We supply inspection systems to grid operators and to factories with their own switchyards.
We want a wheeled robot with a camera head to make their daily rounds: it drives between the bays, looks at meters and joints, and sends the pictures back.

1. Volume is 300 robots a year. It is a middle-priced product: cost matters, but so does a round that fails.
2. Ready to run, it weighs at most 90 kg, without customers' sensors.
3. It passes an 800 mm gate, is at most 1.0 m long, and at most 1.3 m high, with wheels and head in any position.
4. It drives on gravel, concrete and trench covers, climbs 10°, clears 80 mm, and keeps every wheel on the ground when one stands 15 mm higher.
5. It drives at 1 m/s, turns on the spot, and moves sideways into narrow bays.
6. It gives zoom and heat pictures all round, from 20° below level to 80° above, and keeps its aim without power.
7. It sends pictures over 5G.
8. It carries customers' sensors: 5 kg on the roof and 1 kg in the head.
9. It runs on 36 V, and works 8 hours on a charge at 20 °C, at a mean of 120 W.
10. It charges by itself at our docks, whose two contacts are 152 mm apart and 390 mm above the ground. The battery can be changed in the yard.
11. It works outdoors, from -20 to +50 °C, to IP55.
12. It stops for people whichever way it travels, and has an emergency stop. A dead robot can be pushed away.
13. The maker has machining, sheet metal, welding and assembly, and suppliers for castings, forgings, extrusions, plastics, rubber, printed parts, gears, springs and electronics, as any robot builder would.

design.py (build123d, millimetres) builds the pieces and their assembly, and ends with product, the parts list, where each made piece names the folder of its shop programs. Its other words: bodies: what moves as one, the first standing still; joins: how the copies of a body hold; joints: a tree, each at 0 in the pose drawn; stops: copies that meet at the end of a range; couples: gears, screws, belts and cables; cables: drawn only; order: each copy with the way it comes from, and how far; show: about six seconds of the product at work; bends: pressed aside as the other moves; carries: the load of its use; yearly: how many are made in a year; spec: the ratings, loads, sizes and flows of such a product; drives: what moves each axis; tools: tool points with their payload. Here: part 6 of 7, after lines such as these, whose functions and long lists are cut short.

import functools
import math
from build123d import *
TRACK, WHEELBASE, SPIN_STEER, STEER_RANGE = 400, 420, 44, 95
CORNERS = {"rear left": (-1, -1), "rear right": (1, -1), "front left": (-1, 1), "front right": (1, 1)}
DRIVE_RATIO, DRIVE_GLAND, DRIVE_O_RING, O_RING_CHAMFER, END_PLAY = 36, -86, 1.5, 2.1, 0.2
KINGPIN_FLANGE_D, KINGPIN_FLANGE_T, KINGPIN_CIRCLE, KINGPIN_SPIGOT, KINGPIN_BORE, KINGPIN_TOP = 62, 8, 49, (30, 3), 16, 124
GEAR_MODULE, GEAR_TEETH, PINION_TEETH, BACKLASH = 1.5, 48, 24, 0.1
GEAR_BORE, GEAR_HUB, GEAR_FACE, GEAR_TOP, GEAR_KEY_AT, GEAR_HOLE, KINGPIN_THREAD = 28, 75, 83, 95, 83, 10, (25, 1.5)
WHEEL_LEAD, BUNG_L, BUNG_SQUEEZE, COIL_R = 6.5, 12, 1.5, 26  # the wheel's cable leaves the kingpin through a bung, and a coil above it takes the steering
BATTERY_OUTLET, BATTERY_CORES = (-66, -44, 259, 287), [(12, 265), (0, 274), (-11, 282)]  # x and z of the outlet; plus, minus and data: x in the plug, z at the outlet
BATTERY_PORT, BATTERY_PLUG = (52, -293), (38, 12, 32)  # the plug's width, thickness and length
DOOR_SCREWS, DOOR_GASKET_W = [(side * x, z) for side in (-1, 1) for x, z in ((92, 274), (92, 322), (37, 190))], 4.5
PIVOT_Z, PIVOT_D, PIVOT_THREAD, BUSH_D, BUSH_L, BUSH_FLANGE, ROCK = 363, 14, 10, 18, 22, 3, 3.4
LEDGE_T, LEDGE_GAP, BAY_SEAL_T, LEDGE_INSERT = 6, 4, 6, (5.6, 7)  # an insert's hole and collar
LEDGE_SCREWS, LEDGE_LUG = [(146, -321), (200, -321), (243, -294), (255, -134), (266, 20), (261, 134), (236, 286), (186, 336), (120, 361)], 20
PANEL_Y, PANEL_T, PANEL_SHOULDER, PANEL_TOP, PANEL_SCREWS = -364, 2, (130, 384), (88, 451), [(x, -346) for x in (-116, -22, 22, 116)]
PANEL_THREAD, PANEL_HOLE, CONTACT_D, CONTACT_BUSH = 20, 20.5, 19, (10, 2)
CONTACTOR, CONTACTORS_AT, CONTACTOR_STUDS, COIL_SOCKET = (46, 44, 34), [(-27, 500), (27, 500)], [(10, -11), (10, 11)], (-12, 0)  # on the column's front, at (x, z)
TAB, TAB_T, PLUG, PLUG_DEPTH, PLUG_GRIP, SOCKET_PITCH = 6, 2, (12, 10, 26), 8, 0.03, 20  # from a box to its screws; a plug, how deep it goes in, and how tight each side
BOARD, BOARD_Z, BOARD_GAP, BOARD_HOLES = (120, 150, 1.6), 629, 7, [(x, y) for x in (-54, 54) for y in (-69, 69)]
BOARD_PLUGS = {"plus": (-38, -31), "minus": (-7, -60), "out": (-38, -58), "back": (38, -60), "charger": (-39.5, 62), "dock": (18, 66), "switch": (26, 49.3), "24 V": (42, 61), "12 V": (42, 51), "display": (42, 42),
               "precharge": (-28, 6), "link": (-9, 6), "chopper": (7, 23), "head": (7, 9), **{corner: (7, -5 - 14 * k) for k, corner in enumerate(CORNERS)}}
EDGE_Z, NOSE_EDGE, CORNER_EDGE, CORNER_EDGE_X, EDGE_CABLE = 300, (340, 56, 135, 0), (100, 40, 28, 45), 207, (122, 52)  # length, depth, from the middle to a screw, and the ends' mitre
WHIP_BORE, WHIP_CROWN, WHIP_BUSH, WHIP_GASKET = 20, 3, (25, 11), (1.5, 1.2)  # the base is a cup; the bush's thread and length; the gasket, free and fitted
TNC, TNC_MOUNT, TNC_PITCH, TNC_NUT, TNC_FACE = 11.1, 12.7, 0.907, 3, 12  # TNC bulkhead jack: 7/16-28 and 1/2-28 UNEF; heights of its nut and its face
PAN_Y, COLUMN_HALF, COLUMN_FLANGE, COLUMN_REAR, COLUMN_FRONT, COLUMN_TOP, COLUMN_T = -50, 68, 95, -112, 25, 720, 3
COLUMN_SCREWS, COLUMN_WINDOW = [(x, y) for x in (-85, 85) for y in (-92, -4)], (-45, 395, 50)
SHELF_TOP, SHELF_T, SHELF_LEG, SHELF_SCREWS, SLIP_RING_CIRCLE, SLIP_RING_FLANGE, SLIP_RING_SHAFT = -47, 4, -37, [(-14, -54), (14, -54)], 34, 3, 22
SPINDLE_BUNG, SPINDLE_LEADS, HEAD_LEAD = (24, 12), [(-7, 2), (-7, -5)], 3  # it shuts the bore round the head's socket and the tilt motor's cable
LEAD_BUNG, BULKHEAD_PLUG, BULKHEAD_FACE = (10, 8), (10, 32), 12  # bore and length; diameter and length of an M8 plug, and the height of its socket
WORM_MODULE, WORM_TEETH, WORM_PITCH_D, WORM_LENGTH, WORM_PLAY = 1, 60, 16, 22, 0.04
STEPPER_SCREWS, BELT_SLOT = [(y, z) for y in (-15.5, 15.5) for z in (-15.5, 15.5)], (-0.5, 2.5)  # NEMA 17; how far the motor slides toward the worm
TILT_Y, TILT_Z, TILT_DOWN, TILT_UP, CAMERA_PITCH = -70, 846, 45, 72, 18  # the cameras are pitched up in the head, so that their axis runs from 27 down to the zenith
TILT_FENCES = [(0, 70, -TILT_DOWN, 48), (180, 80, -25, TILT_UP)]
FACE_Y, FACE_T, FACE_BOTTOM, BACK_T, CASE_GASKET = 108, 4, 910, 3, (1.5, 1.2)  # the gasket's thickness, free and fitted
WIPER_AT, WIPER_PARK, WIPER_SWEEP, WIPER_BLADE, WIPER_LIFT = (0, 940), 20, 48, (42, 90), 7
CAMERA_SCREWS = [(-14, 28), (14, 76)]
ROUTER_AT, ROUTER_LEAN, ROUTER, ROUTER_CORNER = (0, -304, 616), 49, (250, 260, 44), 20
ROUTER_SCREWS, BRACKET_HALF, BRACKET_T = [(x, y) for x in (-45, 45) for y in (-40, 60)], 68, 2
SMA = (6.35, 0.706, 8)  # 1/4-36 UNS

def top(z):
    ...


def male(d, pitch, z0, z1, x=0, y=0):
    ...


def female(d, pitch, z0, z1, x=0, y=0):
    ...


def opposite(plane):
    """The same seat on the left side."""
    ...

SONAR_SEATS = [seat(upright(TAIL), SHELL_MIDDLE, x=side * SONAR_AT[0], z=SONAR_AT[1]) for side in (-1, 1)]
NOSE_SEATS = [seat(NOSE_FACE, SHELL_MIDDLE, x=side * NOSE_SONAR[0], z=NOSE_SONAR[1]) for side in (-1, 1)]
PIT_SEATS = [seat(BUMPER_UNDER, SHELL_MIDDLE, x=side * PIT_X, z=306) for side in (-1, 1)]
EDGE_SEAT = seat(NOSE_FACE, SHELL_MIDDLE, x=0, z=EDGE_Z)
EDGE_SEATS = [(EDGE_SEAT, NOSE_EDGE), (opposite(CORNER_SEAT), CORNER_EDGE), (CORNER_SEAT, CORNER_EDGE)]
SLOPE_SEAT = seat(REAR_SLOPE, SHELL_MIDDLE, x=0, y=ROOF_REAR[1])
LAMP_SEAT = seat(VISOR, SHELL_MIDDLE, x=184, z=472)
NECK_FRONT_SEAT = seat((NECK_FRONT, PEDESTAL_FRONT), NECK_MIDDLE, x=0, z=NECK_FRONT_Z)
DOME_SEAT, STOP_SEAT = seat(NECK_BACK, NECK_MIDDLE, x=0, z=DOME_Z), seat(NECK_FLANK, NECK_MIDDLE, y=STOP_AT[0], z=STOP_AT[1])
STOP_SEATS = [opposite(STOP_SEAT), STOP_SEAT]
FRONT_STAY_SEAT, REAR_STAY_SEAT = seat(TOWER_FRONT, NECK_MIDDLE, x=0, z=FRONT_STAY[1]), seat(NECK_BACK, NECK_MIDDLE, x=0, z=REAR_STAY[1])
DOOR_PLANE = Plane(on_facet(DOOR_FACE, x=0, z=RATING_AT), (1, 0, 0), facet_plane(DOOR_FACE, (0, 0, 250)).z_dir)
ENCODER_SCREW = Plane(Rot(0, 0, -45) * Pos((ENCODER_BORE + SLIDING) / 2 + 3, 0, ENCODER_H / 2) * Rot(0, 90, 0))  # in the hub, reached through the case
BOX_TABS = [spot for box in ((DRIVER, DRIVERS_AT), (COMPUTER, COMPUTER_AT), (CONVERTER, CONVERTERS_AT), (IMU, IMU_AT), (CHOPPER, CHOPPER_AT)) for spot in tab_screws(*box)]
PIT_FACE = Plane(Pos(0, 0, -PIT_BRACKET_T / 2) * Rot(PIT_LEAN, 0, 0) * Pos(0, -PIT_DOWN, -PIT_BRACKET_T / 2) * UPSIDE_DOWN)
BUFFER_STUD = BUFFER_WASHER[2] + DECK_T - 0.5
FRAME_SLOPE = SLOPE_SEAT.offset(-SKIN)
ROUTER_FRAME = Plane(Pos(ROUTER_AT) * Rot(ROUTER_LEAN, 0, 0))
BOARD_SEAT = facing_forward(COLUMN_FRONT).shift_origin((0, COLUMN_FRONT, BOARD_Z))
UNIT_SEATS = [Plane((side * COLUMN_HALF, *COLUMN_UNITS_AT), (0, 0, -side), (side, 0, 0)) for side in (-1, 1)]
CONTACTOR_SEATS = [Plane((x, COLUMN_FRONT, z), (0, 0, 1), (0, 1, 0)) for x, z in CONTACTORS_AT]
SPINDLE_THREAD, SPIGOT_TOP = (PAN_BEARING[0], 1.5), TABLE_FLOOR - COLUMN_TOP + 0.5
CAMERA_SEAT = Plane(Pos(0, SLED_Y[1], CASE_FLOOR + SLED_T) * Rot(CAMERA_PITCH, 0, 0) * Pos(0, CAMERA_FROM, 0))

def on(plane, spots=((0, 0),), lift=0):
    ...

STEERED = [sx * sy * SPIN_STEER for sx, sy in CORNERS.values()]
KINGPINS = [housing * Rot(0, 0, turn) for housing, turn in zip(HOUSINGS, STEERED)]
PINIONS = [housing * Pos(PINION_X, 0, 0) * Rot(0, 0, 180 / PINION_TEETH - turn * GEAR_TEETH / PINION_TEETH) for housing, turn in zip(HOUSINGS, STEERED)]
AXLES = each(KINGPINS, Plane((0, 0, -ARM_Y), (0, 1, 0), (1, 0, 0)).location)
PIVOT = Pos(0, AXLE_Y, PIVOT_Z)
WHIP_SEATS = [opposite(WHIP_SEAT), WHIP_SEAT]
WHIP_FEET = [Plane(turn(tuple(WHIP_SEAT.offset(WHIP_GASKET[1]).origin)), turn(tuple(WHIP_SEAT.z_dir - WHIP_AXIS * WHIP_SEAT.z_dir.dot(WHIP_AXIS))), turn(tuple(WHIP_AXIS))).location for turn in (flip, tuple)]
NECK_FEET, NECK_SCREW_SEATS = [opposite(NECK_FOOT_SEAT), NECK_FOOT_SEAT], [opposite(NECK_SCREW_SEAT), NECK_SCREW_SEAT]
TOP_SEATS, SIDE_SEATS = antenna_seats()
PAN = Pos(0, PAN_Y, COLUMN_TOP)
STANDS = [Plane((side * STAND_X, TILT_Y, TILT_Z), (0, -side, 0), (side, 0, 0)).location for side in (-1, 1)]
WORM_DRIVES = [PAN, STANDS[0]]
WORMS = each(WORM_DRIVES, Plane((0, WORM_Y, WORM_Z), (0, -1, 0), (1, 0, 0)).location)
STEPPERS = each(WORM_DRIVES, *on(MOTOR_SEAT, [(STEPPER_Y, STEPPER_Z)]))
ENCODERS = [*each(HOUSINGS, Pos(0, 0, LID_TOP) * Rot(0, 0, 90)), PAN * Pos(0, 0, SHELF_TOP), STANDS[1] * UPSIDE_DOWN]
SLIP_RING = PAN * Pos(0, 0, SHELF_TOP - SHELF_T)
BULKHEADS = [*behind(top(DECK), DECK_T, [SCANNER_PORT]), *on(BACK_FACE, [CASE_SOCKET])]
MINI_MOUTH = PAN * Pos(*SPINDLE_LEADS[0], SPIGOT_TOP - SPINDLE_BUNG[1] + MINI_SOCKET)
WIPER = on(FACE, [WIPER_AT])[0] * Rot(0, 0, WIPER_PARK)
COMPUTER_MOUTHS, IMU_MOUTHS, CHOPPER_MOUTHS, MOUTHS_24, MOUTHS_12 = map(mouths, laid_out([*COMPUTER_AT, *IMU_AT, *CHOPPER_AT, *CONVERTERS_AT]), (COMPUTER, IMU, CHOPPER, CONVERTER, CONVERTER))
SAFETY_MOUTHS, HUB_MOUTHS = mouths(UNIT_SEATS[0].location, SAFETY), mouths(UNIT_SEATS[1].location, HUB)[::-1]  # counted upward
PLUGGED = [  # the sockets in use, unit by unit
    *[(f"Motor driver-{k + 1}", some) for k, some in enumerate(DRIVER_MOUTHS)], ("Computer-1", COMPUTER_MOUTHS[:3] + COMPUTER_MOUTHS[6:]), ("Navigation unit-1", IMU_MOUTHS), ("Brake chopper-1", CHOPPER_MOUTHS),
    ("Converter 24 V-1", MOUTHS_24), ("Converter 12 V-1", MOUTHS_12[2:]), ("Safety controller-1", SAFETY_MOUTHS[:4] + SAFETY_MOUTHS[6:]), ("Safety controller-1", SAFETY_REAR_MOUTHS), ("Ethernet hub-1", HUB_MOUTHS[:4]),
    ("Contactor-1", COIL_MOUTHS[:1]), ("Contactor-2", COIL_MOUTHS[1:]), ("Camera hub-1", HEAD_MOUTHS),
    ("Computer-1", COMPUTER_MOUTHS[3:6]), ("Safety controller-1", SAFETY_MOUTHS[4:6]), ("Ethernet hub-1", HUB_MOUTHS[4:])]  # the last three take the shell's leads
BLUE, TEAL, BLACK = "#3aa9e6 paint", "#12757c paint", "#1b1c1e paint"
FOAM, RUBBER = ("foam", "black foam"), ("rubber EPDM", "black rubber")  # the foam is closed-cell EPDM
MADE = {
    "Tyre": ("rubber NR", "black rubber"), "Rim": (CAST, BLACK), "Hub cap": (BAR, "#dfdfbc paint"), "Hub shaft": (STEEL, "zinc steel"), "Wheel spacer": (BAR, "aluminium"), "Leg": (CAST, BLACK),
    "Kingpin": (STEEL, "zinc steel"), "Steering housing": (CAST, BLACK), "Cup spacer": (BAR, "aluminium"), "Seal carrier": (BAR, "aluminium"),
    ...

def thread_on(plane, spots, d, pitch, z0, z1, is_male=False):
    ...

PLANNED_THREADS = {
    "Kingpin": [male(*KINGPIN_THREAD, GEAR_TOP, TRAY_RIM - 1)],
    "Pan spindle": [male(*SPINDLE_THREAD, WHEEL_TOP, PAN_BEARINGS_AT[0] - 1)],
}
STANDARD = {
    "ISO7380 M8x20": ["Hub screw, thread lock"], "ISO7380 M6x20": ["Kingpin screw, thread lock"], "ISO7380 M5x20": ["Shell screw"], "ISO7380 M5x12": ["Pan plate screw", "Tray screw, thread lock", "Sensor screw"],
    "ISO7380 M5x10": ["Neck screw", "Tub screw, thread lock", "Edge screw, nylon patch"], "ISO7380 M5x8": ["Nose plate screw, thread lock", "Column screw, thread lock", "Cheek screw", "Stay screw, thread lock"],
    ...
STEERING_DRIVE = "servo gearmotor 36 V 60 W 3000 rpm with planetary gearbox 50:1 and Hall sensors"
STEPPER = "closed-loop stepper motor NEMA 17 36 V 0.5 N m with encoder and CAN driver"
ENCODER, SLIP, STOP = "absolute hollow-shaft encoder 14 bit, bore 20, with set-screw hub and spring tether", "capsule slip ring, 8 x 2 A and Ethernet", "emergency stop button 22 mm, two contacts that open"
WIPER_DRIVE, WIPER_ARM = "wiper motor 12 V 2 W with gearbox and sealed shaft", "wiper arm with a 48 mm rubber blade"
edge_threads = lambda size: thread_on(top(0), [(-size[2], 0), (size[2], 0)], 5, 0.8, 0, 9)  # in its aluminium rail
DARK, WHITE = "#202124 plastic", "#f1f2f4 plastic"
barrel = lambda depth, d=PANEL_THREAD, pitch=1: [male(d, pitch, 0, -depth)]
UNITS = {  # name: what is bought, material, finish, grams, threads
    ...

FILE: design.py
    "Buffer washer": ("washer ISO 7094 9 x 28 x 3", "steel", "zinc steel", 13), "Post washer": ("washer ISO 7093 5.3 x 15 x 1.2", "stainless steel", "stainless steel", 1.5),
    "Panel seal": ("sponge rubber edge profile 12 x 4, 500 long", *FOAM, 8), "Nose grommet": ("grommet for a 10 mm hole", *RUBBER, 0.5), "Guard grommet": ("grommet for a 10 mm hole in 2 mm sheet", *RUBBER, 0.4),
    "Wiper motor": (WIPER_DRIVE, "aluminium", DARK, 45, [male(8, 1.25, -FACE_T, WIPER_LIFT - 1)]), "Wiper shaft": (WIPER_DRIVE, "stainless steel", "stainless steel", 3), "Wiper arm": (WIPER_ARM, "stainless steel", BLACK, 6), "Wiper blade": (WIPER_ARM, *RUBBER, 1),

    "Steering motor": (STEERING_DRIVE, "steel", BLACK, 560), "Steering motor shaft": (STEERING_DRIVE, "steel", "steel", 40),
    "Encoder": (ENCODER, "aluminium", DARK, 35), "Encoder hub": (ENCODER, "aluminium", "aluminium", 9, thread_on(ENCODER_SCREW, [(0, 0)], 3, 0.5, 0.5, -3)),
    "Stepper motor": (STEPPER, "steel", BLACK, 330, thread_on(top(0), STEPPER_SCREWS, 3, 0.5, 0, -6)), "Stepper rotor": (STEPPER, "steel", "steel", 110),
    "Worm pulley": ("timing pulley GT2 40 teeth, bore 6", "aluminium", "aluminium", 14, [{**female(3, 0.5, 3, 3, 8), "to": [3, 0, 3]}]),
    "Motor pulley": ("timing pulley GT2 20 teeth, bore 5", "aluminium", "aluminium", 6, [{**female(3, 0.5, 3, 3, 8), "to": [2.5, 0, 3]}]),
    "Belt": ("timing belt GT2 186 x 6", "rubber CR", "black rubber", 2),
    "Kingpin bearing cone": ("taper roller bearing 32006", "steel", "steel", 115), "Kingpin bearing cup": ("taper roller bearing 32006", "steel", "steel", 55),
    "Pan bearing inner ring": ("ball bearing 6008-2RS", "steel", "steel", 70), "Pan bearing outer ring": ("ball bearing 6008-2RS", "steel", "steel", 120),
    "Hub seal": ("radial shaft seal 25 x 40 x 7", "rubber NBR", "black rubber", 8), "Kingpin seal": ("radial shaft seal 36 x 50 x 7", "rubber NBR", "black rubber", 11), "Pan seal": ("radial shaft seal 48 x 62 x 7", "rubber NBR", "black rubber", 14),
    "Wheel key": ("parallel key DIN 6885 A 6 x 6 x 22", "steel", "steel", 6), "Gear key": ("parallel key DIN 6885 A 6 x 6 x 14", "steel", "steel", 4), "Drive key": ("parallel key DIN 6885 A 5 x 5 x 16", "steel", "steel", 3),
    "Kingpin locknut": ("self-locking shaft nut KM5", "steel", "steel", 28, [female(*KINGPIN_THREAD, 0, 7)]), "Pan locknut": ("self-locking shaft nut KM8", "steel", "steel", 85, [female(*SPINDLE_THREAD, 0, 9)]),
    "Hub washer": ("support washer DIN 988 S 22 x 32 x 2", "steel", "zinc steel", 7), "Roof sleeve": ("spacer sleeve 8 x 5.3 x 5", "stainless steel", "stainless steel", 1), "Foam washer": ("foam washer 8 x 16 x 3", *FOAM, 0.1),
    "Breather vent": ("membrane breather vent M12 x 1.5", "PA6", DARK, 2, barrel(9, 12, 1.5)),
    "Axle buffer": ("rubber buffer 40 x 30, 55 Shore A, with M8 stud", "rubber NR", "black rubber", 75, [male(8, 1.25, 0, -BUFFER_STUD)]),
    "Battery": ("LiFePO4 battery pack 36 V 30 Ah, 80 A peak, with BMS protection, charge gauge on CAN, 80 A fuse, thermistor, 60 W heating mat, lead and handle", "aluminium", "#2a2d33 paint", 9000),
    "Battery plug": ("keyed, latching battery plug 90 A with three data pins", "PA6", "#d9b21e plastic", 20), "Battery socket": ("flanged battery socket 90 A with three data pins, potted, with its gasket", "PA6", "#d9b21e plastic", 40),
    "Brake chopper": ("brake chopper 46 V with 4 ohm resistor and thermal cut-out, 150 W on a metal plate, 530 W peak", "aluminium", "aluminium", 240),
    "Fan": ("fan 60 x 60 x 25, 24 V 4 W, 60 m3/h, 150 Pa, IP68, with speed signal", "PA6", DARK, 70), "Vent filter": ("louvred fan filter 60 x 60 with water-repellent mat and gasket, IP55", "ABS", DARK, 16),
    "Boot clamp": ("worm-drive hose clip 60 to 80, band 5", "stainless steel", "stainless steel", 8),
    **dict.fromkeys(("Sled washer", "Door washer"), ("bonded sealing washer M4, 8 x 1, with EPDM lip", "stainless steel", "stainless steel", 0.3)),
    "Ledge insert": ("knurled heat-set insert M4, closed, with a collar 7 x 4", "brass", "brass", 1.7, [female(4, 0.7, -LEDGE_GAP, 8 - LEDGE_GAP)]),
    "Bulkhead socket": ("sealed panel socket M8, keyed, with O-ring", "brass", "nickel", 14, [*barrel(10, 12, 1.5), male(8, 1, 4, BULKHEAD_FACE)]), "Bulkhead plug": ("sealed cable plug M8, keyed", "PA6", DARK, 6, [female(8, 1, -7, 0)]),
    "Spindle socket": ("push-pull cable socket 6 mm, four poles, keyed", "brass", "nickel", 4), "Spindle plug": ("push-pull cable plug 6 mm, four poles, keyed", "brass", "nickel", 3),
    "Whip jack": ("TNC bulkhead jack 50 ohm with O-ring, crimped on its coaxial lead", "brass", "nickel", 16, [male(TNC_MOUNT, TNC_PITCH, -WHIP_CROWN, TNC_NUT + 0.5), male(TNC, TNC_PITCH, TNC_NUT + 0.5, TNC_FACE)]),
    "Jack nut": ("panel nut 1/2-28", "brass", "nickel", 2, [female(TNC_MOUNT, TNC_PITCH, 0, TNC_NUT)]), "Whip bush": ("male conduit bush M25 x 1.5", "brass", "brass", 22, barrel(WHIP_BUSH[1], WHIP_BUSH[0], 1.5)),
    "Contactor": ("DC contactor 48 V 100 A with mirror contact, coil 24 V 4 W", "PA6", DARK, 150), "Safety controller": ("two-channel safety controller 24 V 3 W with contactor monitoring, safe torque off and brake outputs, and CAN", "PA6", "#d9b21e plastic", 200),
    "Reset switch": ("sealed key switch 12 mm, spring return, 24 V", "zinc", "#202124 paint", 20, barrel(22, 12, 1.5)),
    "Motor driver": ("two-axis servo driver 36 V 2 x 15 A with 24 V logic supply, two-channel safe torque off, separately fed brake output and CAN", "aluminium", BLACK, 260), "Computer": ("fanless computer 24 V 30 W with Wi-Fi and CAN", "aluminium", "#55585e paint", 900),
    "Converter 24 V": ("DC-DC converter 36 V to 24 V 150 W", "aluminium", "aluminium", 180), "Converter 12 V": ("DC-DC converter 36 V to 12 V 60 W", "aluminium", "aluminium", 150),
    "Ethernet hub": ("Ethernet switch, 5 ports with PoE, 24 V 3 W", "steel", BLACK, 170), "Camera hub": ("Ethernet switch fed by PoE, with four switched 12 V outlets, 2 W", "aluminium", BLACK, 80),
    "Navigation unit": ("satellite receiver with inertial unit 12 V 2 W", "aluminium", "#b8322a paint", 80),
    "Power switch": ("latching push switch 20 mm, stainless, 48 V 10 A", "stainless steel", "stainless steel", 35, barrel(24)), "Service socket": ("sealed panel socket 20 mm", "PA6", DARK, 15, barrel(20)),
    "Battery display": ("battery meter display 36 V, with adhesive gasket", "ABS", "#0e0f11 plastic", 25), "Panel nut": ("panel nut M20 x 1", "brass", "nickel", 6, [female(PANEL_THREAD, 1, 0, 4)]),
    "LED strip": ("self-adhesive LED strip 12 V 1 W", "FR4", WHITE, 2), "Ultrasonic sensor": ("ultrasonic sensor 12 V, 3 m", "ABS", "#0e0f11 plastic", 22, barrel(22)),
    "Pit sensor": ("infrared distance sensor 12 V", "ABS", DARK, 14, barrel(11, 8, 1.25)), "Contact edge": ("safety contact edge 340 x 56, four wires", *RUBBER, 270, edge_threads(NOSE_EDGE)),
    "Corner edge": ("safety contact edge 100 x 40, mitred, four wires", *RUBBER, 70, edge_threads(CORNER_EDGE)),
    "Sealing washer": ("sealing washer 8 x 16 x 1", "rubber EPDM", "black rubber", 0.2), "Sensor gasket": ("flat gasket 20.5 x 29 x 3", "rubber EPDM", "black rubber", 0.8), "Whip gasket": ("flat gasket 25 x 32 x 1.5", *RUBBER, 0.5),
    "Laser scanner": ("laser scanner 24 V 5 W, 270 degrees, 40 m, with two field outputs", "aluminium", DARK, 330), "Whip antenna": ("whip antenna 2.4 GHz with sealed TNC plug", "ABS", WHITE, 35, [female(TNC, TNC_PITCH, TNC_NUT + 1 - TNC_FACE, 0)]),
    "Router": ("outdoor 5G router 24 V 15 W", "aluminium", "#f1f2f4 paint", 2300, [*thread_on(top(-ROUTER[2]), ROUTER_SCREWS, 5, 0.8, 0, 10), *[t for seat in (*TOP_SEATS, *SIDE_SEATS) for t in thread_on(seat, [(0, 0)], *SMA[:2], 0, SMA[2], True)]]),
    "Top antenna": ("hinged blade antenna 5G, SMA, set at 90 degrees", "ABS", DARK, 22, [female(*SMA[:2], 0, SMA[2] + 1)]), "Side antenna": ("hinged blade antenna 5G, SMA, set straight", "ABS", DARK, 22, [female(*SMA[:2], 0, SMA[2] + 1)]),
    "Satellite antenna": ("satellite antenna, stud mount", "ABS", WHITE, 40, barrel(11, 12, 1.5)),
    "Emergency stop button": (STOP, "PA6", DARK, 35, barrel(26, 22)), "Emergency stop mushroom": (STOP, "PA6", "#d8232a plastic", 10), "Stop button nut": ("panel nut M22 x 1", "PA6", DARK, 2, [female(22, 1, 0, 5)]),
    "Tray grommet": ("slit grommet for a 10 mm hole", "rubber EPDM", "black rubber", 0.5), "Column grommet": ("grommet for a 50 mm hole", "rubber EPDM", "black rubber", 3),
    "Slip ring": (SLIP, "ABS", DARK, 22), "Slip ring rotor": (SLIP, "ABS", DARK, 6),
    "Zoom camera": ("network zoom camera 30 x, 12 V 5 W", "aluminium", DARK, 290, thread_on(top(0), CAMERA_SCREWS, 3, 0.5, 0, 7)),
    "Thermal camera": ("network thermal camera 640 x 512, 12 V 3 W", "aluminium", DARK, 230, thread_on(top(0), CAMERA_SCREWS, 3, 0.5, 0, 7)),
    "Glass window": ("glass disc 60 x 2", "glass", "clear", 14), "Germanium window": ("germanium window 60 x 2", "glass", "#3a3340 plastic", 30), "Spot lamp": ("LED spot lamp 12 V 3 W, 50 degrees", "aluminium", "aluminium", 30, barrel(22)),
}

PIECES = {
    **{name: {"folder": name.lower().replace(" ", "_"), "material": material, "finish": finish, **({"threads": PLANNED_THREADS[name]} if name in PLANNED_THREADS else {})} for name, (material, finish) in MADE.items()},
    **{name: {"bought": size} for size, names in STANDARD.items() for name in names},
    **{name: dict(zip(("bought", "material", "finish", "grams", "threads"), unit)) for name, unit in UNITS.items()},
}
for name in ("Hub screw, thread lock", "Cap screw, thread lock", "Rating plate screw", "Face screw", "Bracket screw", "Cheek screw", "Router screw", "Scanner screw", "Neck screw", "Pan cover screw",
             "Low scanner screw", "Ledge screw, nylon patch", "Fan screw", "Filter screw", "Sensor screw"):
    PIECES[name]["finish"] = "stainless steel"


def nth(k, *names):
    """The k-th set of copies, counted from 0; a name may come with the number in a set."""
    sets = [name if isinstance(name, tuple) else (name, 1) for name in names]
    return [f"{name}-{k * count + i + 1}" for name, count in sets for i in range(count)]


def first(*names):
    return nth(0, *names)


def span(name, start, end):
    return [f"{name}-{i}" for i in range(start, end + 1)]


def joined(how, some, to):
    return [[copy, to, how] for copy in some]


def point(frame, x=0, y=0, z=0):
    return [round(v, 3) for v in (frame * Pos(x, y, z)).position]


def way(frame, x=0, y=0, z=0):
    return [round(v, 6) for v in (frame * Pos(x, y, z)).position - frame.position]


def hinge(name, parent, frame, **more):
    return {"name": name, "type": "hinge", "on": parent, "moves": name, "at": point(frame), "axis": way(frame, z=1), **more}


def put(some, direction=None, travel=30):
    return {"put": some, **({"from": list(direction), "travel": travel} if direction else {})}


def group(name, steps, direction, travel):
    """Built aside, then put in."""
    return [{"group": name, "steps": steps}, put([f"@{name}"], direction, travel)]


def plugs(k):
    """The copies in the k-th entry of PLUGGED."""
    before = sum(len(some) for _, some in PLUGGED[:k])
    return span("Plug", before + 1, before + len(PLUGGED[k][1]))


def plug_in(*entries):
    return [put(plugs(k), way(PLUGGED[k][1][0], z=1), 10) for k in entries]


def set_encoder(k):
    return put(nth(k, "Encoder set screw, nylon patch"), way(ENCODERS[k] * ENCODER_SCREW.location, z=1), 14)


UP, DOWN, BACK, FRONT, LEFT, RIGHT = (0, 0, 1), (0, 0, -1), (0, -1, 0), (0, 1, 0), (-1, 0, 0), (1, 0, 0)
outward, inward = lambda plane: tuple(plane.z_dir), lambda plane: tuple(-plane.z_dir)
BODIES, JOINS, JOINTS, COUPLES, STOPS, DRIVES, CORNER_STEPS = {"chassis": ["Tub-1"], "front axle": first("Pivot pin", "Pivot nut") + ["Axle beam-2"]}, [], [], [], [], [], []

JOINTS.append(hinge("front axle", "chassis", PIVOT * Rot(-90, 0, 0), range=[-ROCK, ROCK], holds_by="load"))  # the ground under the front wheels sets it
STOPS += [{"joint": "front axle", "at": side * ROCK, "between": ["Axle beam-2", buffer]} for side, buffer in zip((-1, 1), span("Axle buffer", 1, 2))]

for k, (corner, (_, sy)) in enumerate(CORNERS.items()):
    mine, one = functools.partial(nth, k), lambda name: nth(k, name)[0]
    carrier, axle, kingpin = "front axle" if sy > 0 else "chassis", AXLES[k], KINGPINS[k]
    steering, wheel, rotor, pinion = (f"{corner} {part}" for part in ("steering", "wheel", "rotor", "pinion"))
    drive_fixed = mine("Wheel reducer case", "Wheel motor housing", "Wheel motor stator", "Wheel brake", "Wheel encoder", "Brake release")
    inner, outer, cones, cups = (mine((name, 2)) for name in ("Wheel bearing inner ring", "Wheel bearing outer ring", "Kingpin bearing cone", "Kingpin bearing cup"))
    BODIES[carrier] += cups + mine("Steering housing", "Cup spacer", "Seal carrier", "Kingpin seal", ("Carrier screw", 3), ("Lid dowel", 2), "Steering lid", "Stop stud", "Stud screw, thread lock", "Steering motor",
                                   ("Steering motor screw", 4), ("Steering bolt", 4), ("Clinch nut M6", 4), "Encoder", ("Encoder screw", 2), "Barrel boot", "Boot clamp")
    BODIES[steering] = mine("Leg", "Hub seal", "Wheel spacer", "Wheel plug", "Kingpin bung", "Drive O-ring", ("Drive screw, thread lock", 4), "Kingpin", ("Kingpin screw, thread lock", 4), "Steering gear", "Gear key", "Kingpin locknut", "Encoder hub", "Encoder set screw, nylon patch") + drive_fixed + outer + cones
    BODIES[wheel] = mine("Hub shaft", "Hub washer", "Rim", "Tyre", "Hub cap", "Hub screw, thread lock", ("Cap screw, thread lock", 4), "Wheel key", "Drive key", "Wheel reducer carrier") + inner
    BODIES[rotor], BODIES[pinion] = mine("Wheel motor rotor"), mine("Steering motor shaft", "Steering pinion", "Hub set screw, thread lock")
    JOINS += [[one("Tyre"), one("Rim"), "glue"], [one("Kingpin seal"), one("Seal carrier"), "press"], [one("Kingpin bung"), one("Kingpin"), "press"], [one("Wheel plug"), one("Wheel motor housing"), "press"],
              [one("Boot clamp"), one("Barrel boot"), "clamp"], *[[one("Barrel boot"), one("Splash guard"), "glue"]] * (sy < 0),
              *joined("press", inner, one("Hub shaft")), *joined("press", mine("Hub seal") + outer, one("Leg")),
              *joined("press", cups + mine(("Lid dowel", 2)), one("Steering housing")), *joined("press", mine(("Clinch nut M6", 4)), f"Axle beam-{k // 2 + 1}")]
    JOINTS += [hinge(steering, carrier, kingpin, range=[-STEER_RANGE - STEERED[k], STEER_RANGE - STEERED[k]]), hinge(pinion, carrier, PINIONS[k]), hinge(wheel, steering, axle), hinge(rotor, steering, axle)]
    COUPLES += [{"follows": pinion, "drive": steering, "ratio": -GEAR_TEETH / PINION_TEETH, "between": mine("Steering pinion", "Steering gear")},
                {"follows": rotor, "drive": wheel, "ratio": DRIVE_RATIO, "between": mine("Wheel motor rotor", "Wheel reducer carrier"), "unit": True}]
    DRIVES += [{"joint": steering, "by": mine("Steering motor", "Steering motor shaft"), "rated": 13, "peak": 30, "speed": 120},
               {"joint": wheel, "by": mine("Wheel motor stator", "Wheel motor rotor"), "rated": 14, "peak": 30, "speed": 500, "brake": True}]
    out, back, across = way(axle, z=1), way(axle, z=-1), way(axle, x=1)
    CORNER_STEPS += [
        *group(f"{corner} housing", [
            put(mine("Steering housing")), put([cones[1], cups[1]], DOWN, 65), put(mine("Cup spacer"), DOWN, 50), put([cones[0], cups[0]], DOWN),
            *group(f"{corner} seal", [put(mine("Seal carrier")), put(mine("Kingpin seal"), DOWN, 10)], DOWN, 20), put(mine(("Carrier screw", 3)), DOWN, 15), put(mine(("Lid dowel", 2)), UP, 12)], UP, 70),
        *group(f"{corner} leg", [
            put(mine("Leg")), put(mine("Hub seal"), out, 10),
            *group(f"{corner} shaft", [put(mine("Hub shaft")), put([inner[0], outer[0]], back, 40), put(mine("Wheel spacer"), out, 65), put([inner[1], outer[1]], out, 55), put(mine("Drive key"), across, 8)], back, 120),
            put(mine("Drive O-ring"), back, 5), put(drive_fixed + mine("Wheel reducer carrier", "Wheel motor rotor"), back, 45), put(mine(("Drive screw, thread lock", 4)), back, 20), put(mine("Wheel plug"), UP, 10),
            put(mine("Kingpin"), UP, 10), put(mine("Kingpin bung"), UP, 14), put(mine(("Kingpin screw, thread lock", 4)), UP, 22),
            put(mine("Hub washer"), out, 32), put(mine("Wheel key"), across, 8), *group(f"{corner} tyre and rim", [put(mine("Rim")), put(mine("Tyre"), back, 80)], out, 95), put(mine("Hub cap"), out, 10), put(mine("Hub screw, thread lock", ("Cap screw, thread lock", 4)), out, 25)], DOWN, 120),
        {"put": mine("Gear key"), "path": [way(kingpin, x=4), [0, 0, 55]]}, put(mine("Steering gear"), UP, 55), put(mine("Kingpin locknut"), UP, 35),
        *group(f"{corner} lid", [
            put(mine("Steering lid")), put(mine("Stop stud"), DOWN, 5), put(mine("Stud screw, thread lock"), UP, 14), put(mine("Steering motor", "Steering motor shaft"), UP, 35), put(mine(("Steering motor screw", 4)), UP, 12),
            put(mine("Steering pinion"), DOWN, 25), put(mine("Hub set screw, thread lock"), way(PINIONS[k], y=1), 8)], UP, 50),
        put(mine(("Steering bolt", 4)), UP, 52), put(mine("Encoder", "Encoder hub"), UP, 16), put(mine(("Encoder screw", 2)), UP, 8), set_encoder(k)]

BODIES["pan"] = [*first("Pan spindle", ("Pan bearing inner ring", 2), "Pan inner spacer", "Pan locknut", "Worm wheel", "Slip ring rotor", "Rotor sleeve", "Spindle bung", "Spindle socket", "Spindle plug", "Turntable", ("Turntable screw, thread lock", 4), ("Tilt stand", 2),
                        ("Stand screw, thread lock", 4), ("Tilt bearing outer ring", 2), ("Tilt seal", 2), ("Slot seal", 2), "Cover gasket", "Pan cover", ("Pan cover screw", 4), ("Tilt drive screw", 2)),
                 *span("Tilt stop pin", 2, 3), *nth(4, "Gear key", "Hub set screw, thread lock", "Encoder hub", "Encoder set screw, nylon patch"), *nth(5, "Encoder", ("Encoder screw", 2))]
DECK_PLUGS, HEAD_PLUGS, HUB_SCREWS = len(BOX_TABS) // 2, len(PLUGGED) - 4, span("Unit screw, thread lock", len(BOX_TABS) + 1, len(BOX_TABS) + 2)
BODIES["tilt"] = [*first("Tilt shaft", ("Tilt bearing inner ring", 2), "Tilt stop pin", "Left ear", "Right ear", ("Ear cap", 2), "Camera tray", ("Tray screw, thread lock", 4), ("Clinch nut M4", 6), "Tray grommet",
                         "Camera case", ("Case screw, thread lock", 4), ("Case gasket", 2), "Back plate", "Camera hub", ("Camera sled", 2), ("Sled washer", 4), ("Sled screw, thread lock", 4), "Zoom camera", "Thermal camera", ("Camera screw", 4),
                         "Face plate", "Face seal", ("Face screw", 12), "Glass window", "Germanium window", "Spot lamp", "Wiper motor", "Wiper nut", "Hood", ("Hood screw", 2)),
                  "Worm wheel-2", "Drive key-5", "Panel nut-8", "Sealing washer-3", "Sensor gasket-5", "Lead bung-3", "Bulkhead socket-2", "Bulkhead plug-2", "Breather vent-2", *span("Thin nut", 4, 5), *HUB_SCREWS, *plugs(HEAD_PLUGS),
                  *nth(5, "Gear key", "Hub set screw, thread lock", "Encoder hub", "Encoder set screw, nylon patch")]
BODIES["wiper"] = first("Wiper shaft", "Wiper arm", "Wiper blade")
# The tilt's stops keep the hood off the neck at every pan, and its fences keep it off the router's antennas. To look past a fence, the robot spins on the spot and pans back by as much.
JOINTS += [hinge("pan", "chassis", PAN), hinge("tilt", "pan", STANDS[1], range=[-TILT_DOWN, TILT_UP]), hinge("wiper", "tilt", WIPER, range=[0, WIPER_SWEEP])]
STOPS += [{"joint": "tilt", "at": at, "between": ["Tilt stop pin-1", pin]} for at, pin in zip((-TILT_DOWN, TILT_UP), span("Tilt stop pin", 2, 3))]
DRIVES.append({"joint": "wiper", "by": first("Wiper motor", "Wiper shaft"), "rated": 0.15, "peak": 0.4, "speed": 120})
WORM_STEPS = []

for k, (axis, carrier, hand, rated, speed) in enumerate((("pan", "chassis", 1, 8, 60), ("tilt", "pan", -1, 8, 30))):
    mine, one = functools.partial(nth, k), lambda name: nth(k, name)[0]
    worm, motor, frame = f"{axis} worm", f"{axis} motor", WORM_DRIVES[k]
    inner, outer, screws = mine(("Worm bearing inner ring", 2)), mine(("Worm bearing outer ring", 2)), [one("Pulley set screw, thread lock"), nth(k + 2, "Pulley set screw, thread lock")[0]]
    BODIES[carrier] += mine("Worm box", "Worm shim", "Motor plate", ("Motor plate screw", 2), "Stepper motor", ("Stepper screw", 4), "Belt") + outer
    BODIES[worm], BODIES[motor] = mine("Worm", "Worm shaft", "Worm pin", "Worm pulley") + inner + screws[:1], mine("Stepper rotor", "Motor pulley") + screws[1:]
    JOINS += [*joined("press", inner + mine("Worm pin"), one("Worm shaft")), *joined("press", outer, one("Worm box"))]
    JOINTS += [hinge(worm, carrier, WORMS[k]), hinge(motor, carrier, STEPPERS[k])]
    COUPLES += [{"follows": worm, "drive": axis, "ratio": hand * WORM_TEETH, "between": mine("Worm", "Worm wheel")},
                {"follows": motor, "drive": worm, "between": mine("Motor pulley", "Worm pulley"), "belt": one("Belt")}]
    DRIVES.append({"joint": axis, "by": mine("Stepper motor", "Stepper rotor"), "rated": rated, "peak": 15, "speed": speed})
    along = way(frame, x=1)
    WORM_STEPS.append(group(f"{axis} drive", [
        put(mine("Worm box")), put(mine("Worm shim"), along, 62),
        *group(f"{axis} worm shaft", [put(mine("Worm shaft")), put(mine("Worm"), along, 65), put(mine("Worm pin"), way(WORMS[k], x=1), 14), put([inner[0], outer[0]], way(frame, x=-1), 10), put([inner[1], outer[1]], along, 32)], along, 62),
        *group(f"{axis} stepper", [put(mine("Motor plate")), put(mine("Stepper motor", "Stepper rotor"), way(frame, x=-1), 28), put(mine(("Stepper screw", 4)), along, 10)], along, 70),
        put(mine(("Motor plate screw", 2)), along, 14), put(mine("Worm pulley", "Motor pulley"), along, 22), put(screws[:1], way(WORMS[k], x=1), 7), put(screws[1:], way(STEPPERS[k], x=1), 7),
        {"put": mine("Belt"), "in_place": "wound"}], way(frame, y=1), 50))  # the belt goes on with the motor slid up its slots, and is then tensioned

JOINS += [
    *joined("weld", first("Front wall", "Rear wall", ("Rib", 2)), "Tub-1"), *[[runner, wall, "weld"] for runner in span("Runner", 1, 2) for wall in first(("Rib", 2), "Front wall")], ["Battery pad-1", "Front wall-1", "glue"], *joined("press", span("Clinch nut M6", 17, 20), "Deck-1"),
    *joined("press", span("Pivot bush", 1, 2), "Pivot block-1"),
    *joined("glue", first("Panel flap", "Battery display"), "Rear panel-1"),
    *joined("press", span("Clinch nut M5", 1, 8) + span("Clinch nut M5", 29, 32), "Top frame-1"), *joined("press", span("Clinch nut M5", 9, 12) + span("Board standoff", 1, 4), "Column-1"),
    ["Clinch nut M5-13", "Neck bracket-1", "press"], ["Clinch nut M5-14", "Neck bracket-2", "press"], *joined("press", span("Clinch nut M5", 15, 18), "Router bracket-1"),
    *joined("press", span("Clinch nut M5", 19, 20), "Front bracket-1"), *joined("press", span("Clinch nut M4", 1, 2), "Camera tray-1"),
    *joined("press", span("Clinch nut M5", 21, 22), "Front stay-1"), *joined("press", span("Clinch nut M4", 7, 14), "Column-1"),
    *[join for k in (0, 1) for join in (
        [*nth(k + 22, "Clinch nut M5"), *nth(k, "Rear stay"), "press"], *joined("press", nth(k + 1, ("Clinch nut M4", 2)), *nth(k, "Camera sled")), *joined("press", nth(k + 7, ("Clinch nut M4", 2)), *nth(k, "Splash guard")),
        *joined("glue", nth(k, "Bumper seal") + first("Shell top", "Shell mask", ("Left skirt", "Right skirt")[k]), *nth(k, "Shell ledge")), *joined("press", nth(k, ("Ledge insert", len(LEDGE_SCREWS)), "Lead bung"), *nth(k, "Shell ledge")),
        *joined("glue", nth(k, "Guard seal", "Tail seal", "Front seal"), *nth(k, "Splash guard")), [*nth(k, "Tilt seal", "Tilt stand"), "press"], [*nth(k, "Slot seal", "Tilt stand"), "glue"])],
    *[[plug, unit, "press"] for k, (unit, _) in enumerate(PLUGGED) for plug in plugs(k)], ["Battery plug-1", "Battery socket-1", "press"],
    ["Scanner shelf-1", "Front wall-1", "weld"], *joined("press", span("Clinch nut M5", 25, 28), "Scanner shelf-1"),
    ["Spindle socket-1", "Spindle bung-1", "press"], ["Spindle plug-1", "Spindle socket-1", "press"], ["Lead bung-3", "Tilt shaft-1", "press"],
    ["Nose seal-1", "Nose plate-1", "glue"], ["Panel seal-1", "Rear panel-1", "glue"], ["Cover gasket-1", "Turntable-1", "glue"], ["Face seal-1", "Face plate-1", "glue"],
    *joined("press", first("Spindle bung", "Rotor sleeve"), "Pan spindle-1"), ["Slip ring rotor-1", "Rotor sleeve-1", "press"], ["Wiper arm-1", "Wiper shaft-1", "press"],
    ["Tilt stop pin-1", "Worm wheel-2", "press"], *joined("press", span("Tilt stop pin", 2, 3), "Tilt stand-1"),
    *joined("glue", first("Tub", "Front wall", "Rear wall", "Nose plate", "Rear panel"), "Deck-1"), *joined("glue", span("Splash guard", 1, 2), "Tub-1"),  # each screwed lap of the floor has a bead of polyurethane sealant
    ["Door gasket-1", "Rear wall-1", "glue"], ["Door top seal-1", "Deck-1", "glue"], ["Neck base seal-1", "Shell top-1", "glue"], ["Neck top seal-1", "Pan seal carrier-1", "glue"],  # the foam is self-adhesive
    *joined("glue", span("Neck seam seal", 1, 2), "Rear neck cover-1"),
    *joined("glue", first("Shell mask", "Left skirt", "Right skirt"), "Shell top-1"), *joined("glue", first("Left lamp lens", "Right lamp lens", ("LED strip", 2)), "Shell mask-1"),
    *joined("press", span("Pan bearing inner ring", 1, 2), "Pan spindle-1"), *joined("press", span("Pan bearing outer ring", 1, 2), "Pan housing-1"), ["Pan seal-1", "Pan seal carrier-1", "press"],
    *joined("press", first(("Tilt bearing inner ring", 2), "Left ear"), "Tilt shaft-1"),
    *[[*nth(k, "Tilt bearing outer ring", "Tilt stand"), "press"] for k in (0, 1)], ["Ear cap-1", "Left ear-1", "press"], ["Ear cap-2", "Right ear-1", "press"],
    *joined("glue", first("Glass window", "Germanium window"), "Face plate-1"),
]

CHASSIS_STEPS = [
    put(["Tub-1"]), put(span("Rib", 1, 2), UP, 170), put(span("Runner", 1, 2), FRONT, 560), put(["Front wall-1"], FRONT, 10), put(["Rear wall-1"], BACK, 10),
    *group("scanner shelf", [put(["Scanner shelf-1"]), put(span("Clinch nut M5", 25, 28), UP, 5)], FRONT, 10), put(["Breather vent-1"], FRONT, 12), put(["Battery pad-1", "Thin nut-6"], BACK, 20),
    *group("deck", [
        put(["Deck-1"]), put(span("Clinch nut M6", 17, 20), DOWN, 5),
        *group("pivot", [put(["Pivot block-1"]), put(["Pivot bush-1"], BACK), put(["Pivot bush-2"], FRONT)], UP, 10), put(span("Pivot block screw", 1, 4), DOWN, 20),
        put(first(("Post", 6), ("Buffer washer", 2), "Battery socket"), UP, 12), put(first(("Axle buffer", 2), ("Socket screw, thread lock", 2)), UP, 10), put(["Bulkhead socket-1"], DOWN, 12), put(span("Post screw", 1, 6), DOWN, 20),
        put(first("Nose plate", "Door top seal"), DOWN, 5), put(span("Nose plate screw, thread lock", 1, 2), DOWN, 10), put(["Nose seal-1"], UP, 5)], UP, 20),
    *[step for k in (0, 1) for step in group(f"guard {k + 1}", [
        put(nth(k, "Splash guard")), put(nth(k + 7, ("Clinch nut M4", 2)) + nth(k, "Guard seal", "Guard grommet"), UP, 6), put(nth(k, "Tail seal", "Front seal"), UP, 8),
        put(nth(k, "Barrel boot") + nth(k + 2, "Barrel boot"), DOWN, 10), put(nth(k, "Boot clamp") + nth(k + 2, "Boot clamp"), UP, 8),  # the clips are tightened from the side, once the barrels are in
        put(nth(k, ("Vent filter", 2)), DOWN, 5), *[put(span("Fan", 1, 2), UP, 5)][k:], put(span(("Fan screw", "Filter screw")[k], 1, 8), DOWN, 42), put(nth(k, ("Vent nut", 8)), UP, 12),
        *group(f"pit sensor {k + 3}", [put(nth(k, "Pit bracket")), put(nth(k + 2, "Pit sensor"), outward(PIT_FACE), 14), put(nth(k + 2, "Pit sensor nut"), inward(PIT_FACE), 12)], DOWN, 10),
        put(nth(k, ("Pit bracket screw", 2)), DOWN, 8)], DOWN, 45)],
    put(span("Tub screw, thread lock", 1, 8), DOWN, 12), {"put": ["Door gasket-1"], "path": [[0, 0, -4], [0, -100, 0]]},
    put(["Battery-1"], BACK, 660), put(["Battery bar-1"], BACK, 20), put(span("Bar screw, thread lock", 1, 2), BACK, 10), put(["Battery plug-1"], DOWN, 10),
    put(["Laser scanner-2", "Bulkhead plug-1"], DOWN, 10), put(span("Low scanner screw", 1, 4), DOWN, 14),
    *group("door", [put(["Battery door-1"]), put(["Rating plate-1"], outward(DOOR_PLANE), 5), put(span("Rating plate screw", 1, 4), outward(DOOR_PLANE), 8)], BACK, 20),
    *[put(span(name, 1, len(DOOR_SCREWS)), BACK, 55) for name in ("Door washer", "Door screw")],
    *group("rear panel", [
        put(["Rear panel-1"]), put(["Panel seal-1"], UP, 120), put(first("Panel flap", "Power switch", "Reset switch", ("Service socket", 2), "Battery display", ("Contact bush", 2)), BACK), put(span("Charging contact", 1, 2), BACK),
        put(span("Contact bush", 3, 4) + span("Panel nut", 1, 3) + ["Thin nut-3"], FRONT), put(span("Contact nut", 1, 2), FRONT)], BACK, 40),
    put(span("Panel screw", 1, 4), DOWN, 10),
    put(span("Axle spacer", 1, 4), UP, 10), *group("rear beam", [put(["Axle beam-1"]), put(span("Clinch nut M6", 1, 8), DOWN, 5)], UP, 185), put(span("Axle bolt", 1, 4), UP, 55),
    *group("front beam", [put(["Axle beam-2"]), put(span("Clinch nut M6", 9, 16), DOWN, 5)], UP, 45), put(["Pivot pin-1"], BACK, 145), put(["Pivot nut-1"], FRONT, 20),
]

PAN_STEPS = [
    put(first(("Motor driver", 4), "Computer", "Converter 24 V", "Converter 12 V", "Navigation unit", "Brake chopper"), UP, 10), put(span("Unit screw, thread lock", 1, len(BOX_TABS)), UP, 8), *plug_in(*range(DECK_PLUGS)),
    *group("column", [put(["Column-1"]), put(span("Clinch nut M5", 9, 12), DOWN, 5), put(span("Board standoff", 1, 4), BACK, 12), put(["Column grommet-1"], LEFT, 6), put(["Column grommet-2"], RIGHT, 6),
                       *[put(nth(k + 3, ("Clinch nut M4", 2)), inward(place), 5) for k, place in enumerate([*UNIT_SEATS, *CONTACTOR_SEATS])],
                       put(["Safety controller-1"], LEFT, 10), put(["Ethernet hub-1"], RIGHT, 10), put(first("Power board", ("Contactor", 2)), FRONT, 10), put(span("Board screw", 1, 4), FRONT, 8),
                       *[put(nth(k, ("Column unit screw, thread lock", 2)), outward(place), 10) for k, place in enumerate([*UNIT_SEATS, *CONTACTOR_SEATS])]], UP, 80),
    *[{"put": nth(k, ("Column screw, thread lock", 2)), "path": [[0, 0, 100], [side * 200, 0, 0]]} for k, side in enumerate((-1, 1))], *plug_in(*range(DECK_PLUGS, HEAD_PLUGS)),
    *group("pan unit", [
        put(["Pan housing-1"]), put(nth(0, "Pan bearing inner ring", "Pan bearing outer ring"), UP, 45), put(first("Pan spacer", "Pan inner spacer"), UP), put(nth(1, "Pan bearing inner ring", "Pan bearing outer ring"), UP, 20),
        *group("pan seal", [put(["Pan seal carrier-1"]), put(["Pan seal-1"], UP, 10)], UP, 10), put(nth(4, ("Carrier screw", 3)), UP, 15), put(["Pan spindle-1"], UP, 115), put(["Pan locknut-1"], DOWN, 60),
        put(["Rotor sleeve-1"], DOWN, 16), *group("bung", [put(["Spindle bung-1"]), put(["Spindle socket-1"], UP, 14)], UP, 14),
        put(["Pan plate-1"], DOWN, 55), put(span("Pan housing screw", 1, 4), DOWN, 20), put(["Gear key-5"], RIGHT, 8), put(["Worm wheel-1"], DOWN, 45), put(["Hub set screw, thread lock-5"], BACK, 9),
        *group("shelf", [put(["Encoder shelf-1"]), put(first("Slip ring", "Slip ring rotor"), DOWN, 20), put(span("Slip ring screw", 1, 2), DOWN, 8), put(nth(4, "Encoder", "Encoder hub"), UP, 14), put(nth(4, ("Encoder screw", 2)), UP, 8)], DOWN, 60),
        put(span("Shelf screw", 1, 2), DOWN, 12), set_encoder(4), *WORM_STEPS[0], put(span("Pan drive screw", 1, 2), UP, 16)], UP, 110),
    put(span("Pan plate screw", 1, 4), UP, 14),
]

SHELL_STEPS = [
    *group("shell", [
        put(["Shell top-1"]), *[step for k in (0, 1) for step in group(f"ledge {k + 1}", [put(nth(k, "Shell ledge")), put(nth(k, ("Ledge insert", len(LEDGE_SCREWS))), DOWN, 8)], DOWN, 80)],
        put(["Shell mask-1"], BACK, 60), put(["Left skirt-1"], (-0.6, 0.05, -0.8), 20), put(["Right skirt-1"], (0.6, 0.05, -0.8), 20),
        *[put([copy], outward(place), 6) for place, name, strip in ((opposite(LAMP_SEAT), "Left lamp lens-1", "LED strip-1"), (LAMP_SEAT, "Right lamp lens-1", "LED strip-2")) for copy in (strip, name)],
        *[step for k, place in enumerate([*SONAR_SEATS, *NOSE_SEATS]) for step in (put(nth(k, "Sensor gasket"), outward(place), 5), put(nth(k, "Ultrasonic sensor"), outward(place)), {"put": nth(k + 3, "Panel nut"), "path": [list(-90 * place.z_dir), [0, 0, -200]]})],
        *[put(span(name, 1, 2), outward(PIT_SEATS[0]), 14) for name in ("Sealing washer", "Pit sensor")], {"put": span("Pit sensor nut", 1, 2), "path": [list(-9 * PIT_SEATS[0].z_dir), [0, 100, 0], [0, 0, -100]]},
        put(span("Lead bung", 1, 2), UP, 8), {"put": span("Bumper seal", 1, 2), "path": [[0, 0, -5], [0, 90, 0], [0, 0, -100]]}, put(["Nose grommet-1"], outward(EDGE_SEAT), 8),
        *[step for k, (edge, (place, _)) in enumerate(zip(first("Contact edge", ("Corner edge", 2)), EDGE_SEATS)) for step in (put([edge], outward(place), 5), put(nth(k, ("Edge screw, nylon patch", 2)), inward(place), 12))],
        *[step for k, (place, foot) in enumerate(zip(WHIP_SEATS, WHIP_FEET)) for step in (
            put(nth(k, "Whip gasket"), outward(place), 5), *group(f"whip base {k + 1}", [put(nth(k, "Whip base")), put(nth(k, "Whip jack"), way(foot, z=-1), 62), put(nth(k, "Jack nut"), way(foot, z=1), 14)], outward(place), 8),
            put(nth(k, "Whip bush"), inward(place), 13))],
        *group("top frame", [put(["Top frame-1"]), put(span("Clinch nut M5", 1, 4) + span("Clinch nut M5", 29, 32), DOWN, 5), put(span("Clinch nut M5", 5, 8), inward(FRAME_SLOPE), 5)], DOWN, 270),
        put(["Cable gland-1"], inward(SLOPE_SEAT), 10), put(["Thin nut-1"], outward(SLOPE_SEAT), 8), put(["Neck base seal-1"], UP, 5),
        put(span("Roof sleeve", 11, 14), UP, 6), put(["Scanner gasket-1"], UP, 5), put(["Laser scanner-1"], UP, 10), put(span("Scanner screw", 1, 4), UP, 18)], UP, 560),
    *[{"put": nth(k, ("Ledge screw, nylon patch", 3)), "path": [[0, 0, -75], [150 * v for v in out]]} for k, out in enumerate((BACK, LEFT, FRONT, BACK, RIGHT, FRONT))],
    *plug_in(*range(HEAD_PLUGS + 1, len(PLUGGED))),  # the shell's leads, through the roof's opening
    put(span("Roof sleeve", 1, 6), UP, 6), put(span("Roof sleeve", 7, 10), outward(SLOPE_SEAT), 6),
    put(span("Foam washer", 1, 6), UP, 5), put(span("Foam washer", 7, 10), outward(SLOPE_SEAT), 5), put(span("Post washer", 1, 2), UP, 5),
    *[step for k, place in enumerate(NECK_SCREW_SEATS) for step in group(f"neck bracket {k + 1}", [put(nth(k, "Neck bracket")), put(nth(k + 12, "Clinch nut M5"), inward(place), 5)], UP, 10)],
    *group("front bracket", [put(["Front bracket-1"]), put(span("Clinch nut M5", 19, 20), inward(NECK_FRONT_SEAT), 5)], UP, 10),
    put(span("Shell screw", 1, 6), UP, 22), put(["Neck top seal-1"], UP, 40),
    *group("front stay", [put(["Front stay-1"]), put(span("Clinch nut M5", 21, 22), inward(FRONT_STAY_SEAT), 5)], FRONT, 30),
    *[step for k in (0, 1) for step in group(f"rear stay {k + 1}", [put(nth(k, "Rear stay")), put(nth(k + 22, "Clinch nut M5"), inward(REAR_STAY_SEAT), 5)], UP, 10)], put(span("Stay screw, thread lock", 1, 4), UP, 10),
]

HEAD_STEPS = [
    put(["Turntable-1"], UP, 30), put(span("Turntable screw, thread lock", 1, 4), UP, 16), put(["Cover gasket-1"], UP, 5),
    *group("tilt unit", [
        put(["Tilt shaft-1"]), put(["Gear key-6"], FRONT, 8), put(["Worm wheel-2"], LEFT, 80), put(["Hub set screw, thread lock-6"], UP, 9), put(["Tilt stop pin-1"], LEFT, 12),
        *group("left stand", [put(["Tilt stand-1"]), put(nth(0, "Tilt bearing inner ring", "Tilt bearing outer ring") + span("Tilt stop pin", 2, 3), RIGHT, 14), put(nth(0, "Tilt seal", "Slot seal"), LEFT, 10)], LEFT, 70),
        *group("right stand", [put(["Tilt stand-2"]), put(nth(1, "Tilt seal", "Slot seal"), RIGHT, 10), put(nth(1, "Tilt bearing inner ring", "Tilt bearing outer ring"), LEFT, 12), put(nth(5, "Encoder", "Encoder hub"), LEFT, 10), put(nth(5, ("Encoder screw", 2)), LEFT, 8)], RIGHT, 70),
        set_encoder(5), *WORM_STEPS[1], put(span("Tilt drive screw", 1, 2), LEFT, 22),
        put(["Drive key-5"], FRONT, 8), put(["Left ear-1"], LEFT, 25)], UP, 20),  # the ear is pressed on with the shaft's other end on the anvil
    put(span("Stand screw, thread lock", 1, 4), UP, 16),
    put(["Spindle plug-1"], UP, 8), put(["Lead bung-3"], RIGHT, 10),  # the head's cable goes into the shaft's end with its slim plug first; the right ear passes over the other
    put(["Pan cover-1"], UP, 85), put(span("Pan cover screw", 1, 4), UP, 45),
    put(["Right ear-1"], RIGHT, 25),

    *group("cameras", [
        put(["Camera tray-1"]), put(span("Clinch nut M4", 1, 2), FRONT, 5), put(["Tray grommet-1"], UP, 6),
        *group("case", [
            put(["Camera case-1"]),
            *[step for k, camera in enumerate(first("Zoom camera", "Thermal camera")) for step in group(f"sled {k + 1}", [
                put(nth(k, "Camera sled")), put(nth(k + 1, ("Clinch nut M4", 2)), UP, 5), put([camera], outward(CAMERA_SEAT), 10), put(nth(k, ("Camera screw", 2)), inward(CAMERA_SEAT), 10)], FRONT, 140)],
            put(span("Sled washer", 1, 4), DOWN, 5), put(span("Sled screw, thread lock", 1, 4), DOWN, 12), put(["Case gasket-1"], BACK, 5), put(["Case gasket-2"], FRONT, 5),
            *group("back", [put(["Back plate-1"]), put(["Bulkhead socket-2", "Breather vent-2"], BACK, 12), put(span("Thin nut", 4, 5) + ["Camera hub-1"], FRONT, 10), put(HUB_SCREWS, FRONT, 8), *plug_in(HEAD_PLUGS)], BACK, 35),
            *group("face", [
                put(["Face plate-1"]), put(["Sensor gasket-5"], FRONT, 5), put(first("Glass window", "Germanium window", "Spot lamp") + ["Sealing washer-3"], FRONT, 25), put(["Panel nut-8", "Face seal-1"], BACK, 22),
                put(first("Wiper motor", "Wiper shaft"), BACK, 18), put(["Wiper nut-1"], FRONT, 12), put(first("Wiper arm", "Wiper blade"), FRONT, 6)], FRONT, 40),
            put(span("Face screw", 1, 6), FRONT, 14), put(span("Face screw", 7, 12), BACK, 14)], UP, 10),
        put(span("Case screw, thread lock", 1, 4), DOWN, 10)], UP, 10),
    put(span("Tray screw, thread lock", 1, 4), UP, 14), put(["Bulkhead plug-2"], BACK, 10), put(["Ear cap-1"], LEFT, 8), put(["Ear cap-2"], RIGHT, 8), put(["Hood-1"], BACK, 340), put(span("Hood screw", 1, 2), BACK, 50),
]

NECK_STEPS = [
    {"group": "rear of the neck", "steps": [
        put(["Rear neck cover-1"]), put(["Satellite antenna-1"], outward(DOME_SEAT), 14), put(["Thin nut-2"], inward(DOME_SEAT), 10),
        *[step for k, place in enumerate(STOP_SEATS) for step in (put(nth(k, "Emergency stop button", "Emergency stop mushroom"), outward(place)), put(nth(k, "Stop button nut"), inward(place), 26))],
        put(span("Neck seam seal", 1, 2), FRONT, 5)]},
    {"put": ["@rear of the neck"], "path": [[0, -84, 0], [0, 0, 60], [0, -260, 0]]}, {"put": ["Front neck cover-1"], "path": [[0, 72, 0], [0, 0, 85], [0, 380, 0]]},
    *[put(nth(k, "Neck washer"), outward(place), 5) for k, place in enumerate(NECK_SCREW_SEATS)],
    *[put(nth(k, "Neck screw"), outward(place), 12) for k, place in enumerate([*NECK_SCREW_SEATS, *[place for place in (NECK_FRONT_SEAT, FRONT_STAY_SEAT, REAR_STAY_SEAT) for _ in range(2)]])],
    put(["Router foot-1"], outward(SLOPE_SEAT), 30), put(span("Bracket screw", 1, 4), outward(SLOPE_SEAT), 14),
    *group("router", [put(["Router bracket-1"]), put(span("Clinch nut M5", 15, 16), RIGHT, 5), put(span("Clinch nut M5", 17, 18), LEFT, 5),
                      put(["Router-1"], outward(ROUTER_FRAME), 10), put(span("Router screw", 1, 4), inward(ROUTER_FRAME), 30)], outward(ROUTER_FRAME), 40),
    put(span("Cheek screw", 1, 2), LEFT, 10), put(span("Cheek screw", 3, 4), RIGHT, 10),
    {"put": span("Top antenna", 1, 4), "path": [list(10 * ROUTER_FRAME.y_dir), list(160 * ROUTER_FRAME.z_dir)]}, put(span("Side antenna", 1, 2), LEFT, 10), put(span("Side antenna", 3, 4), RIGHT, 10),
    *[put(nth(k, "Whip antenna"), way(foot, z=1), 12) for k, foot in enumerate(WHIP_FEET)],
    put(span("Roof sleeve", 15, 18), UP, 6), put(span("Foam washer", 11, 14), UP, 5), put(span("Post washer", 3, 6), UP, 5), put(span("Sensor screw", 1, 4), UP, 14),  # they come last, as the neck's front half slides over their places
]


# ======== Cables; all inside
def cable(d, *stops, body="chassis", finish="black rubber"):
    """Straight from point to point, bent on 3.5 diameters. A name among the points is the body that holds those after it."""
    held = []
    for stop in stops:
        if isinstance(stop, str):
            body = stop
        else:
            held.append((body, Vector(stop)))
    points = [p for _, p in held]
    ways, lengths = [(b - a).normalized() for a, b in zip(points, points[1:])], [(b - a).length for a, b in zip(points, points[1:])]
    cuts = [0, *[3.5 * d * math.tan(math.radians(a.get_angle(b)) / 2) for a, b in zip(ways, ways[1:])], 0]
    shares = [min(1, 0.98 * length / (a + b + 1e-9)) for length, a, b in zip(lengths, cuts, cuts[1:])]
    cuts = [cut * min(shares[max(k - 1, 0):k + 1]) for k, cut in enumerate(cuts)]
    through = [(held[k + end][0], points[k + end] + ahead * cuts[k + end] * (1 - 2 * end), ahead) for k, ahead in enumerate(ways) for end in (0, 1) if end == 0 or k == len(ways) - 1 or cuts[k + 1] > 0.01]
    return {"d": d, "finish": finish, "through": [[name, [round(v, 2) for v in at], [round(v, 4) for v in ahead]] for name, at, ahead in through]}


def lead(place, *heights):
    """Points on the axis of a seat."""
    return [point(place.location if isinstance(place, Plane) else place, z=z) for z in heights]


def board(name, reach, x=None, height=490):
    """Straight out from a plug or terminal of the power board, and down through the roof."""
    points = lead(on(BOARD_SEAT, [BOARD_PLUGS[name]], BOARD_GAP + BOARD[2])[0], 0, reach)
    return points if x is None else [*points, (x, min(points[-1][1], 102), height)]


def out_of(mouth, reach):
    return lead(mouth, PLUG[2] - PLUG_DEPTH, PLUG[2] - PLUG_DEPTH + reach)


def rise(mouth, height):
    """Out of a plug that stands upright."""
    start = out_of(mouth, 0)[0]
    return [start, (*start[:2], height)]


def drop(some, k, height):
    """Out of the k-th plug of a unit on the column, and down outside the leads below it."""
    points = out_of(some[k], 18 + 6 * k)
    return [*points, (*points[-1][:2], height)]


def coil(housing, toward):
    """A turn and a quarter above a kingpin, which winds and unwinds as the wheel steers."""
    heading, start = math.radians(24), KINGPIN_TOP + 3.5 * WHEEL_LEAD + 1
    steps = [(21 + COIL_R, 0), (21 + COIL_R, 2 * COIL_R), (21 - COIL_R, 2 * COIL_R), (21 - COIL_R, 0), (21 + COIL_R, 0), (21 + COIL_R, 2 * COIL_R)]
    turn = lambda u, v: (u * math.cos(heading) - v * math.sin(heading), toward * (u * math.sin(heading) + v * math.cos(heading)))
    return [point(housing, z=start), *[point(housing, *turn(u, v), start + 2.5 * k) for k, (u, v) in enumerate(steps)]]


def tilt_loop():
    """A turn and a quarter round the tilt shaft, beside the stepper, which winds and unwinds as the head tilts: from the spindle's plug to the top of the shaft."""
    x, radius = MINI_MOUTH.position.X, MINI_MOUTH.position.Y - TILT_Y
    radii = [radius - 1.5 * k for k in range(6)]  # in front of the shaft, above, behind and below it, and on
    return [(x - 3 * k, TILT_Y + sy * radii[k + k % 2], TILT_Z + sz * radii[k + 1 - k % 2]) for k, (sy, sz) in enumerate(((1, 1), (-1, 1), (-1, -1), (1, -1), (1, 1)))]


def aim(pan, tilt):
    for middle, half, low, high in TILT_FENCES:
        if abs((pan - middle + 180) % 360 - 180) < half:
            tilt = min(max(tilt, low), high)
    return {"pan": pan, "tilt": tilt}


computer, safety, hub = (lambda k, height: rise(COMPUTER_MOUTHS[k], height)), functools.partial(drop, SAFETY_MOUTHS), functools.partial(drop, HUB_MOUTHS)
stud = lambda k, n, *heights: lead(on(CONTACTOR_SEATS[k], [CONTACTOR_STUDS[n]], CONTACTOR[2])[0], *heights)
behind_panel = lambda spot, *depths: [(spot[0], PANEL_Y + depth, spot[1]) for depth in depths]
through_window = lambda side, dy, dz: [(side * x, COLUMN_WINDOW[0] + dy, COLUMN_WINDOW[1] + dz) for x in (92, 40)]
battery = lambda k, *heights: [(BATTERY_PORT[0] + BATTERY_CORES[k][0], BATTERY_PORT[1], z) for z in heights]
plug_tail = lambda k, reach: lead(BULKHEADS[k], *[BULKHEAD_FACE + BULKHEAD_PLUG[1] - 7 + z for z in (0, reach)])
up_the_spindle = lambda k, height: [point(SLIP_RING, 0, 2 - 4 * k, SLIP_RING_SHAFT), (0, PAN_Y + 2 - 4 * k, 740), *[(SPINDLE_LEADS[k][0], PAN_Y + SPINDLE_LEADS[k][1], z) for z in (762, height)]]
RED, GREY = "#c0281e plastic", "#8a8d92 plastic"
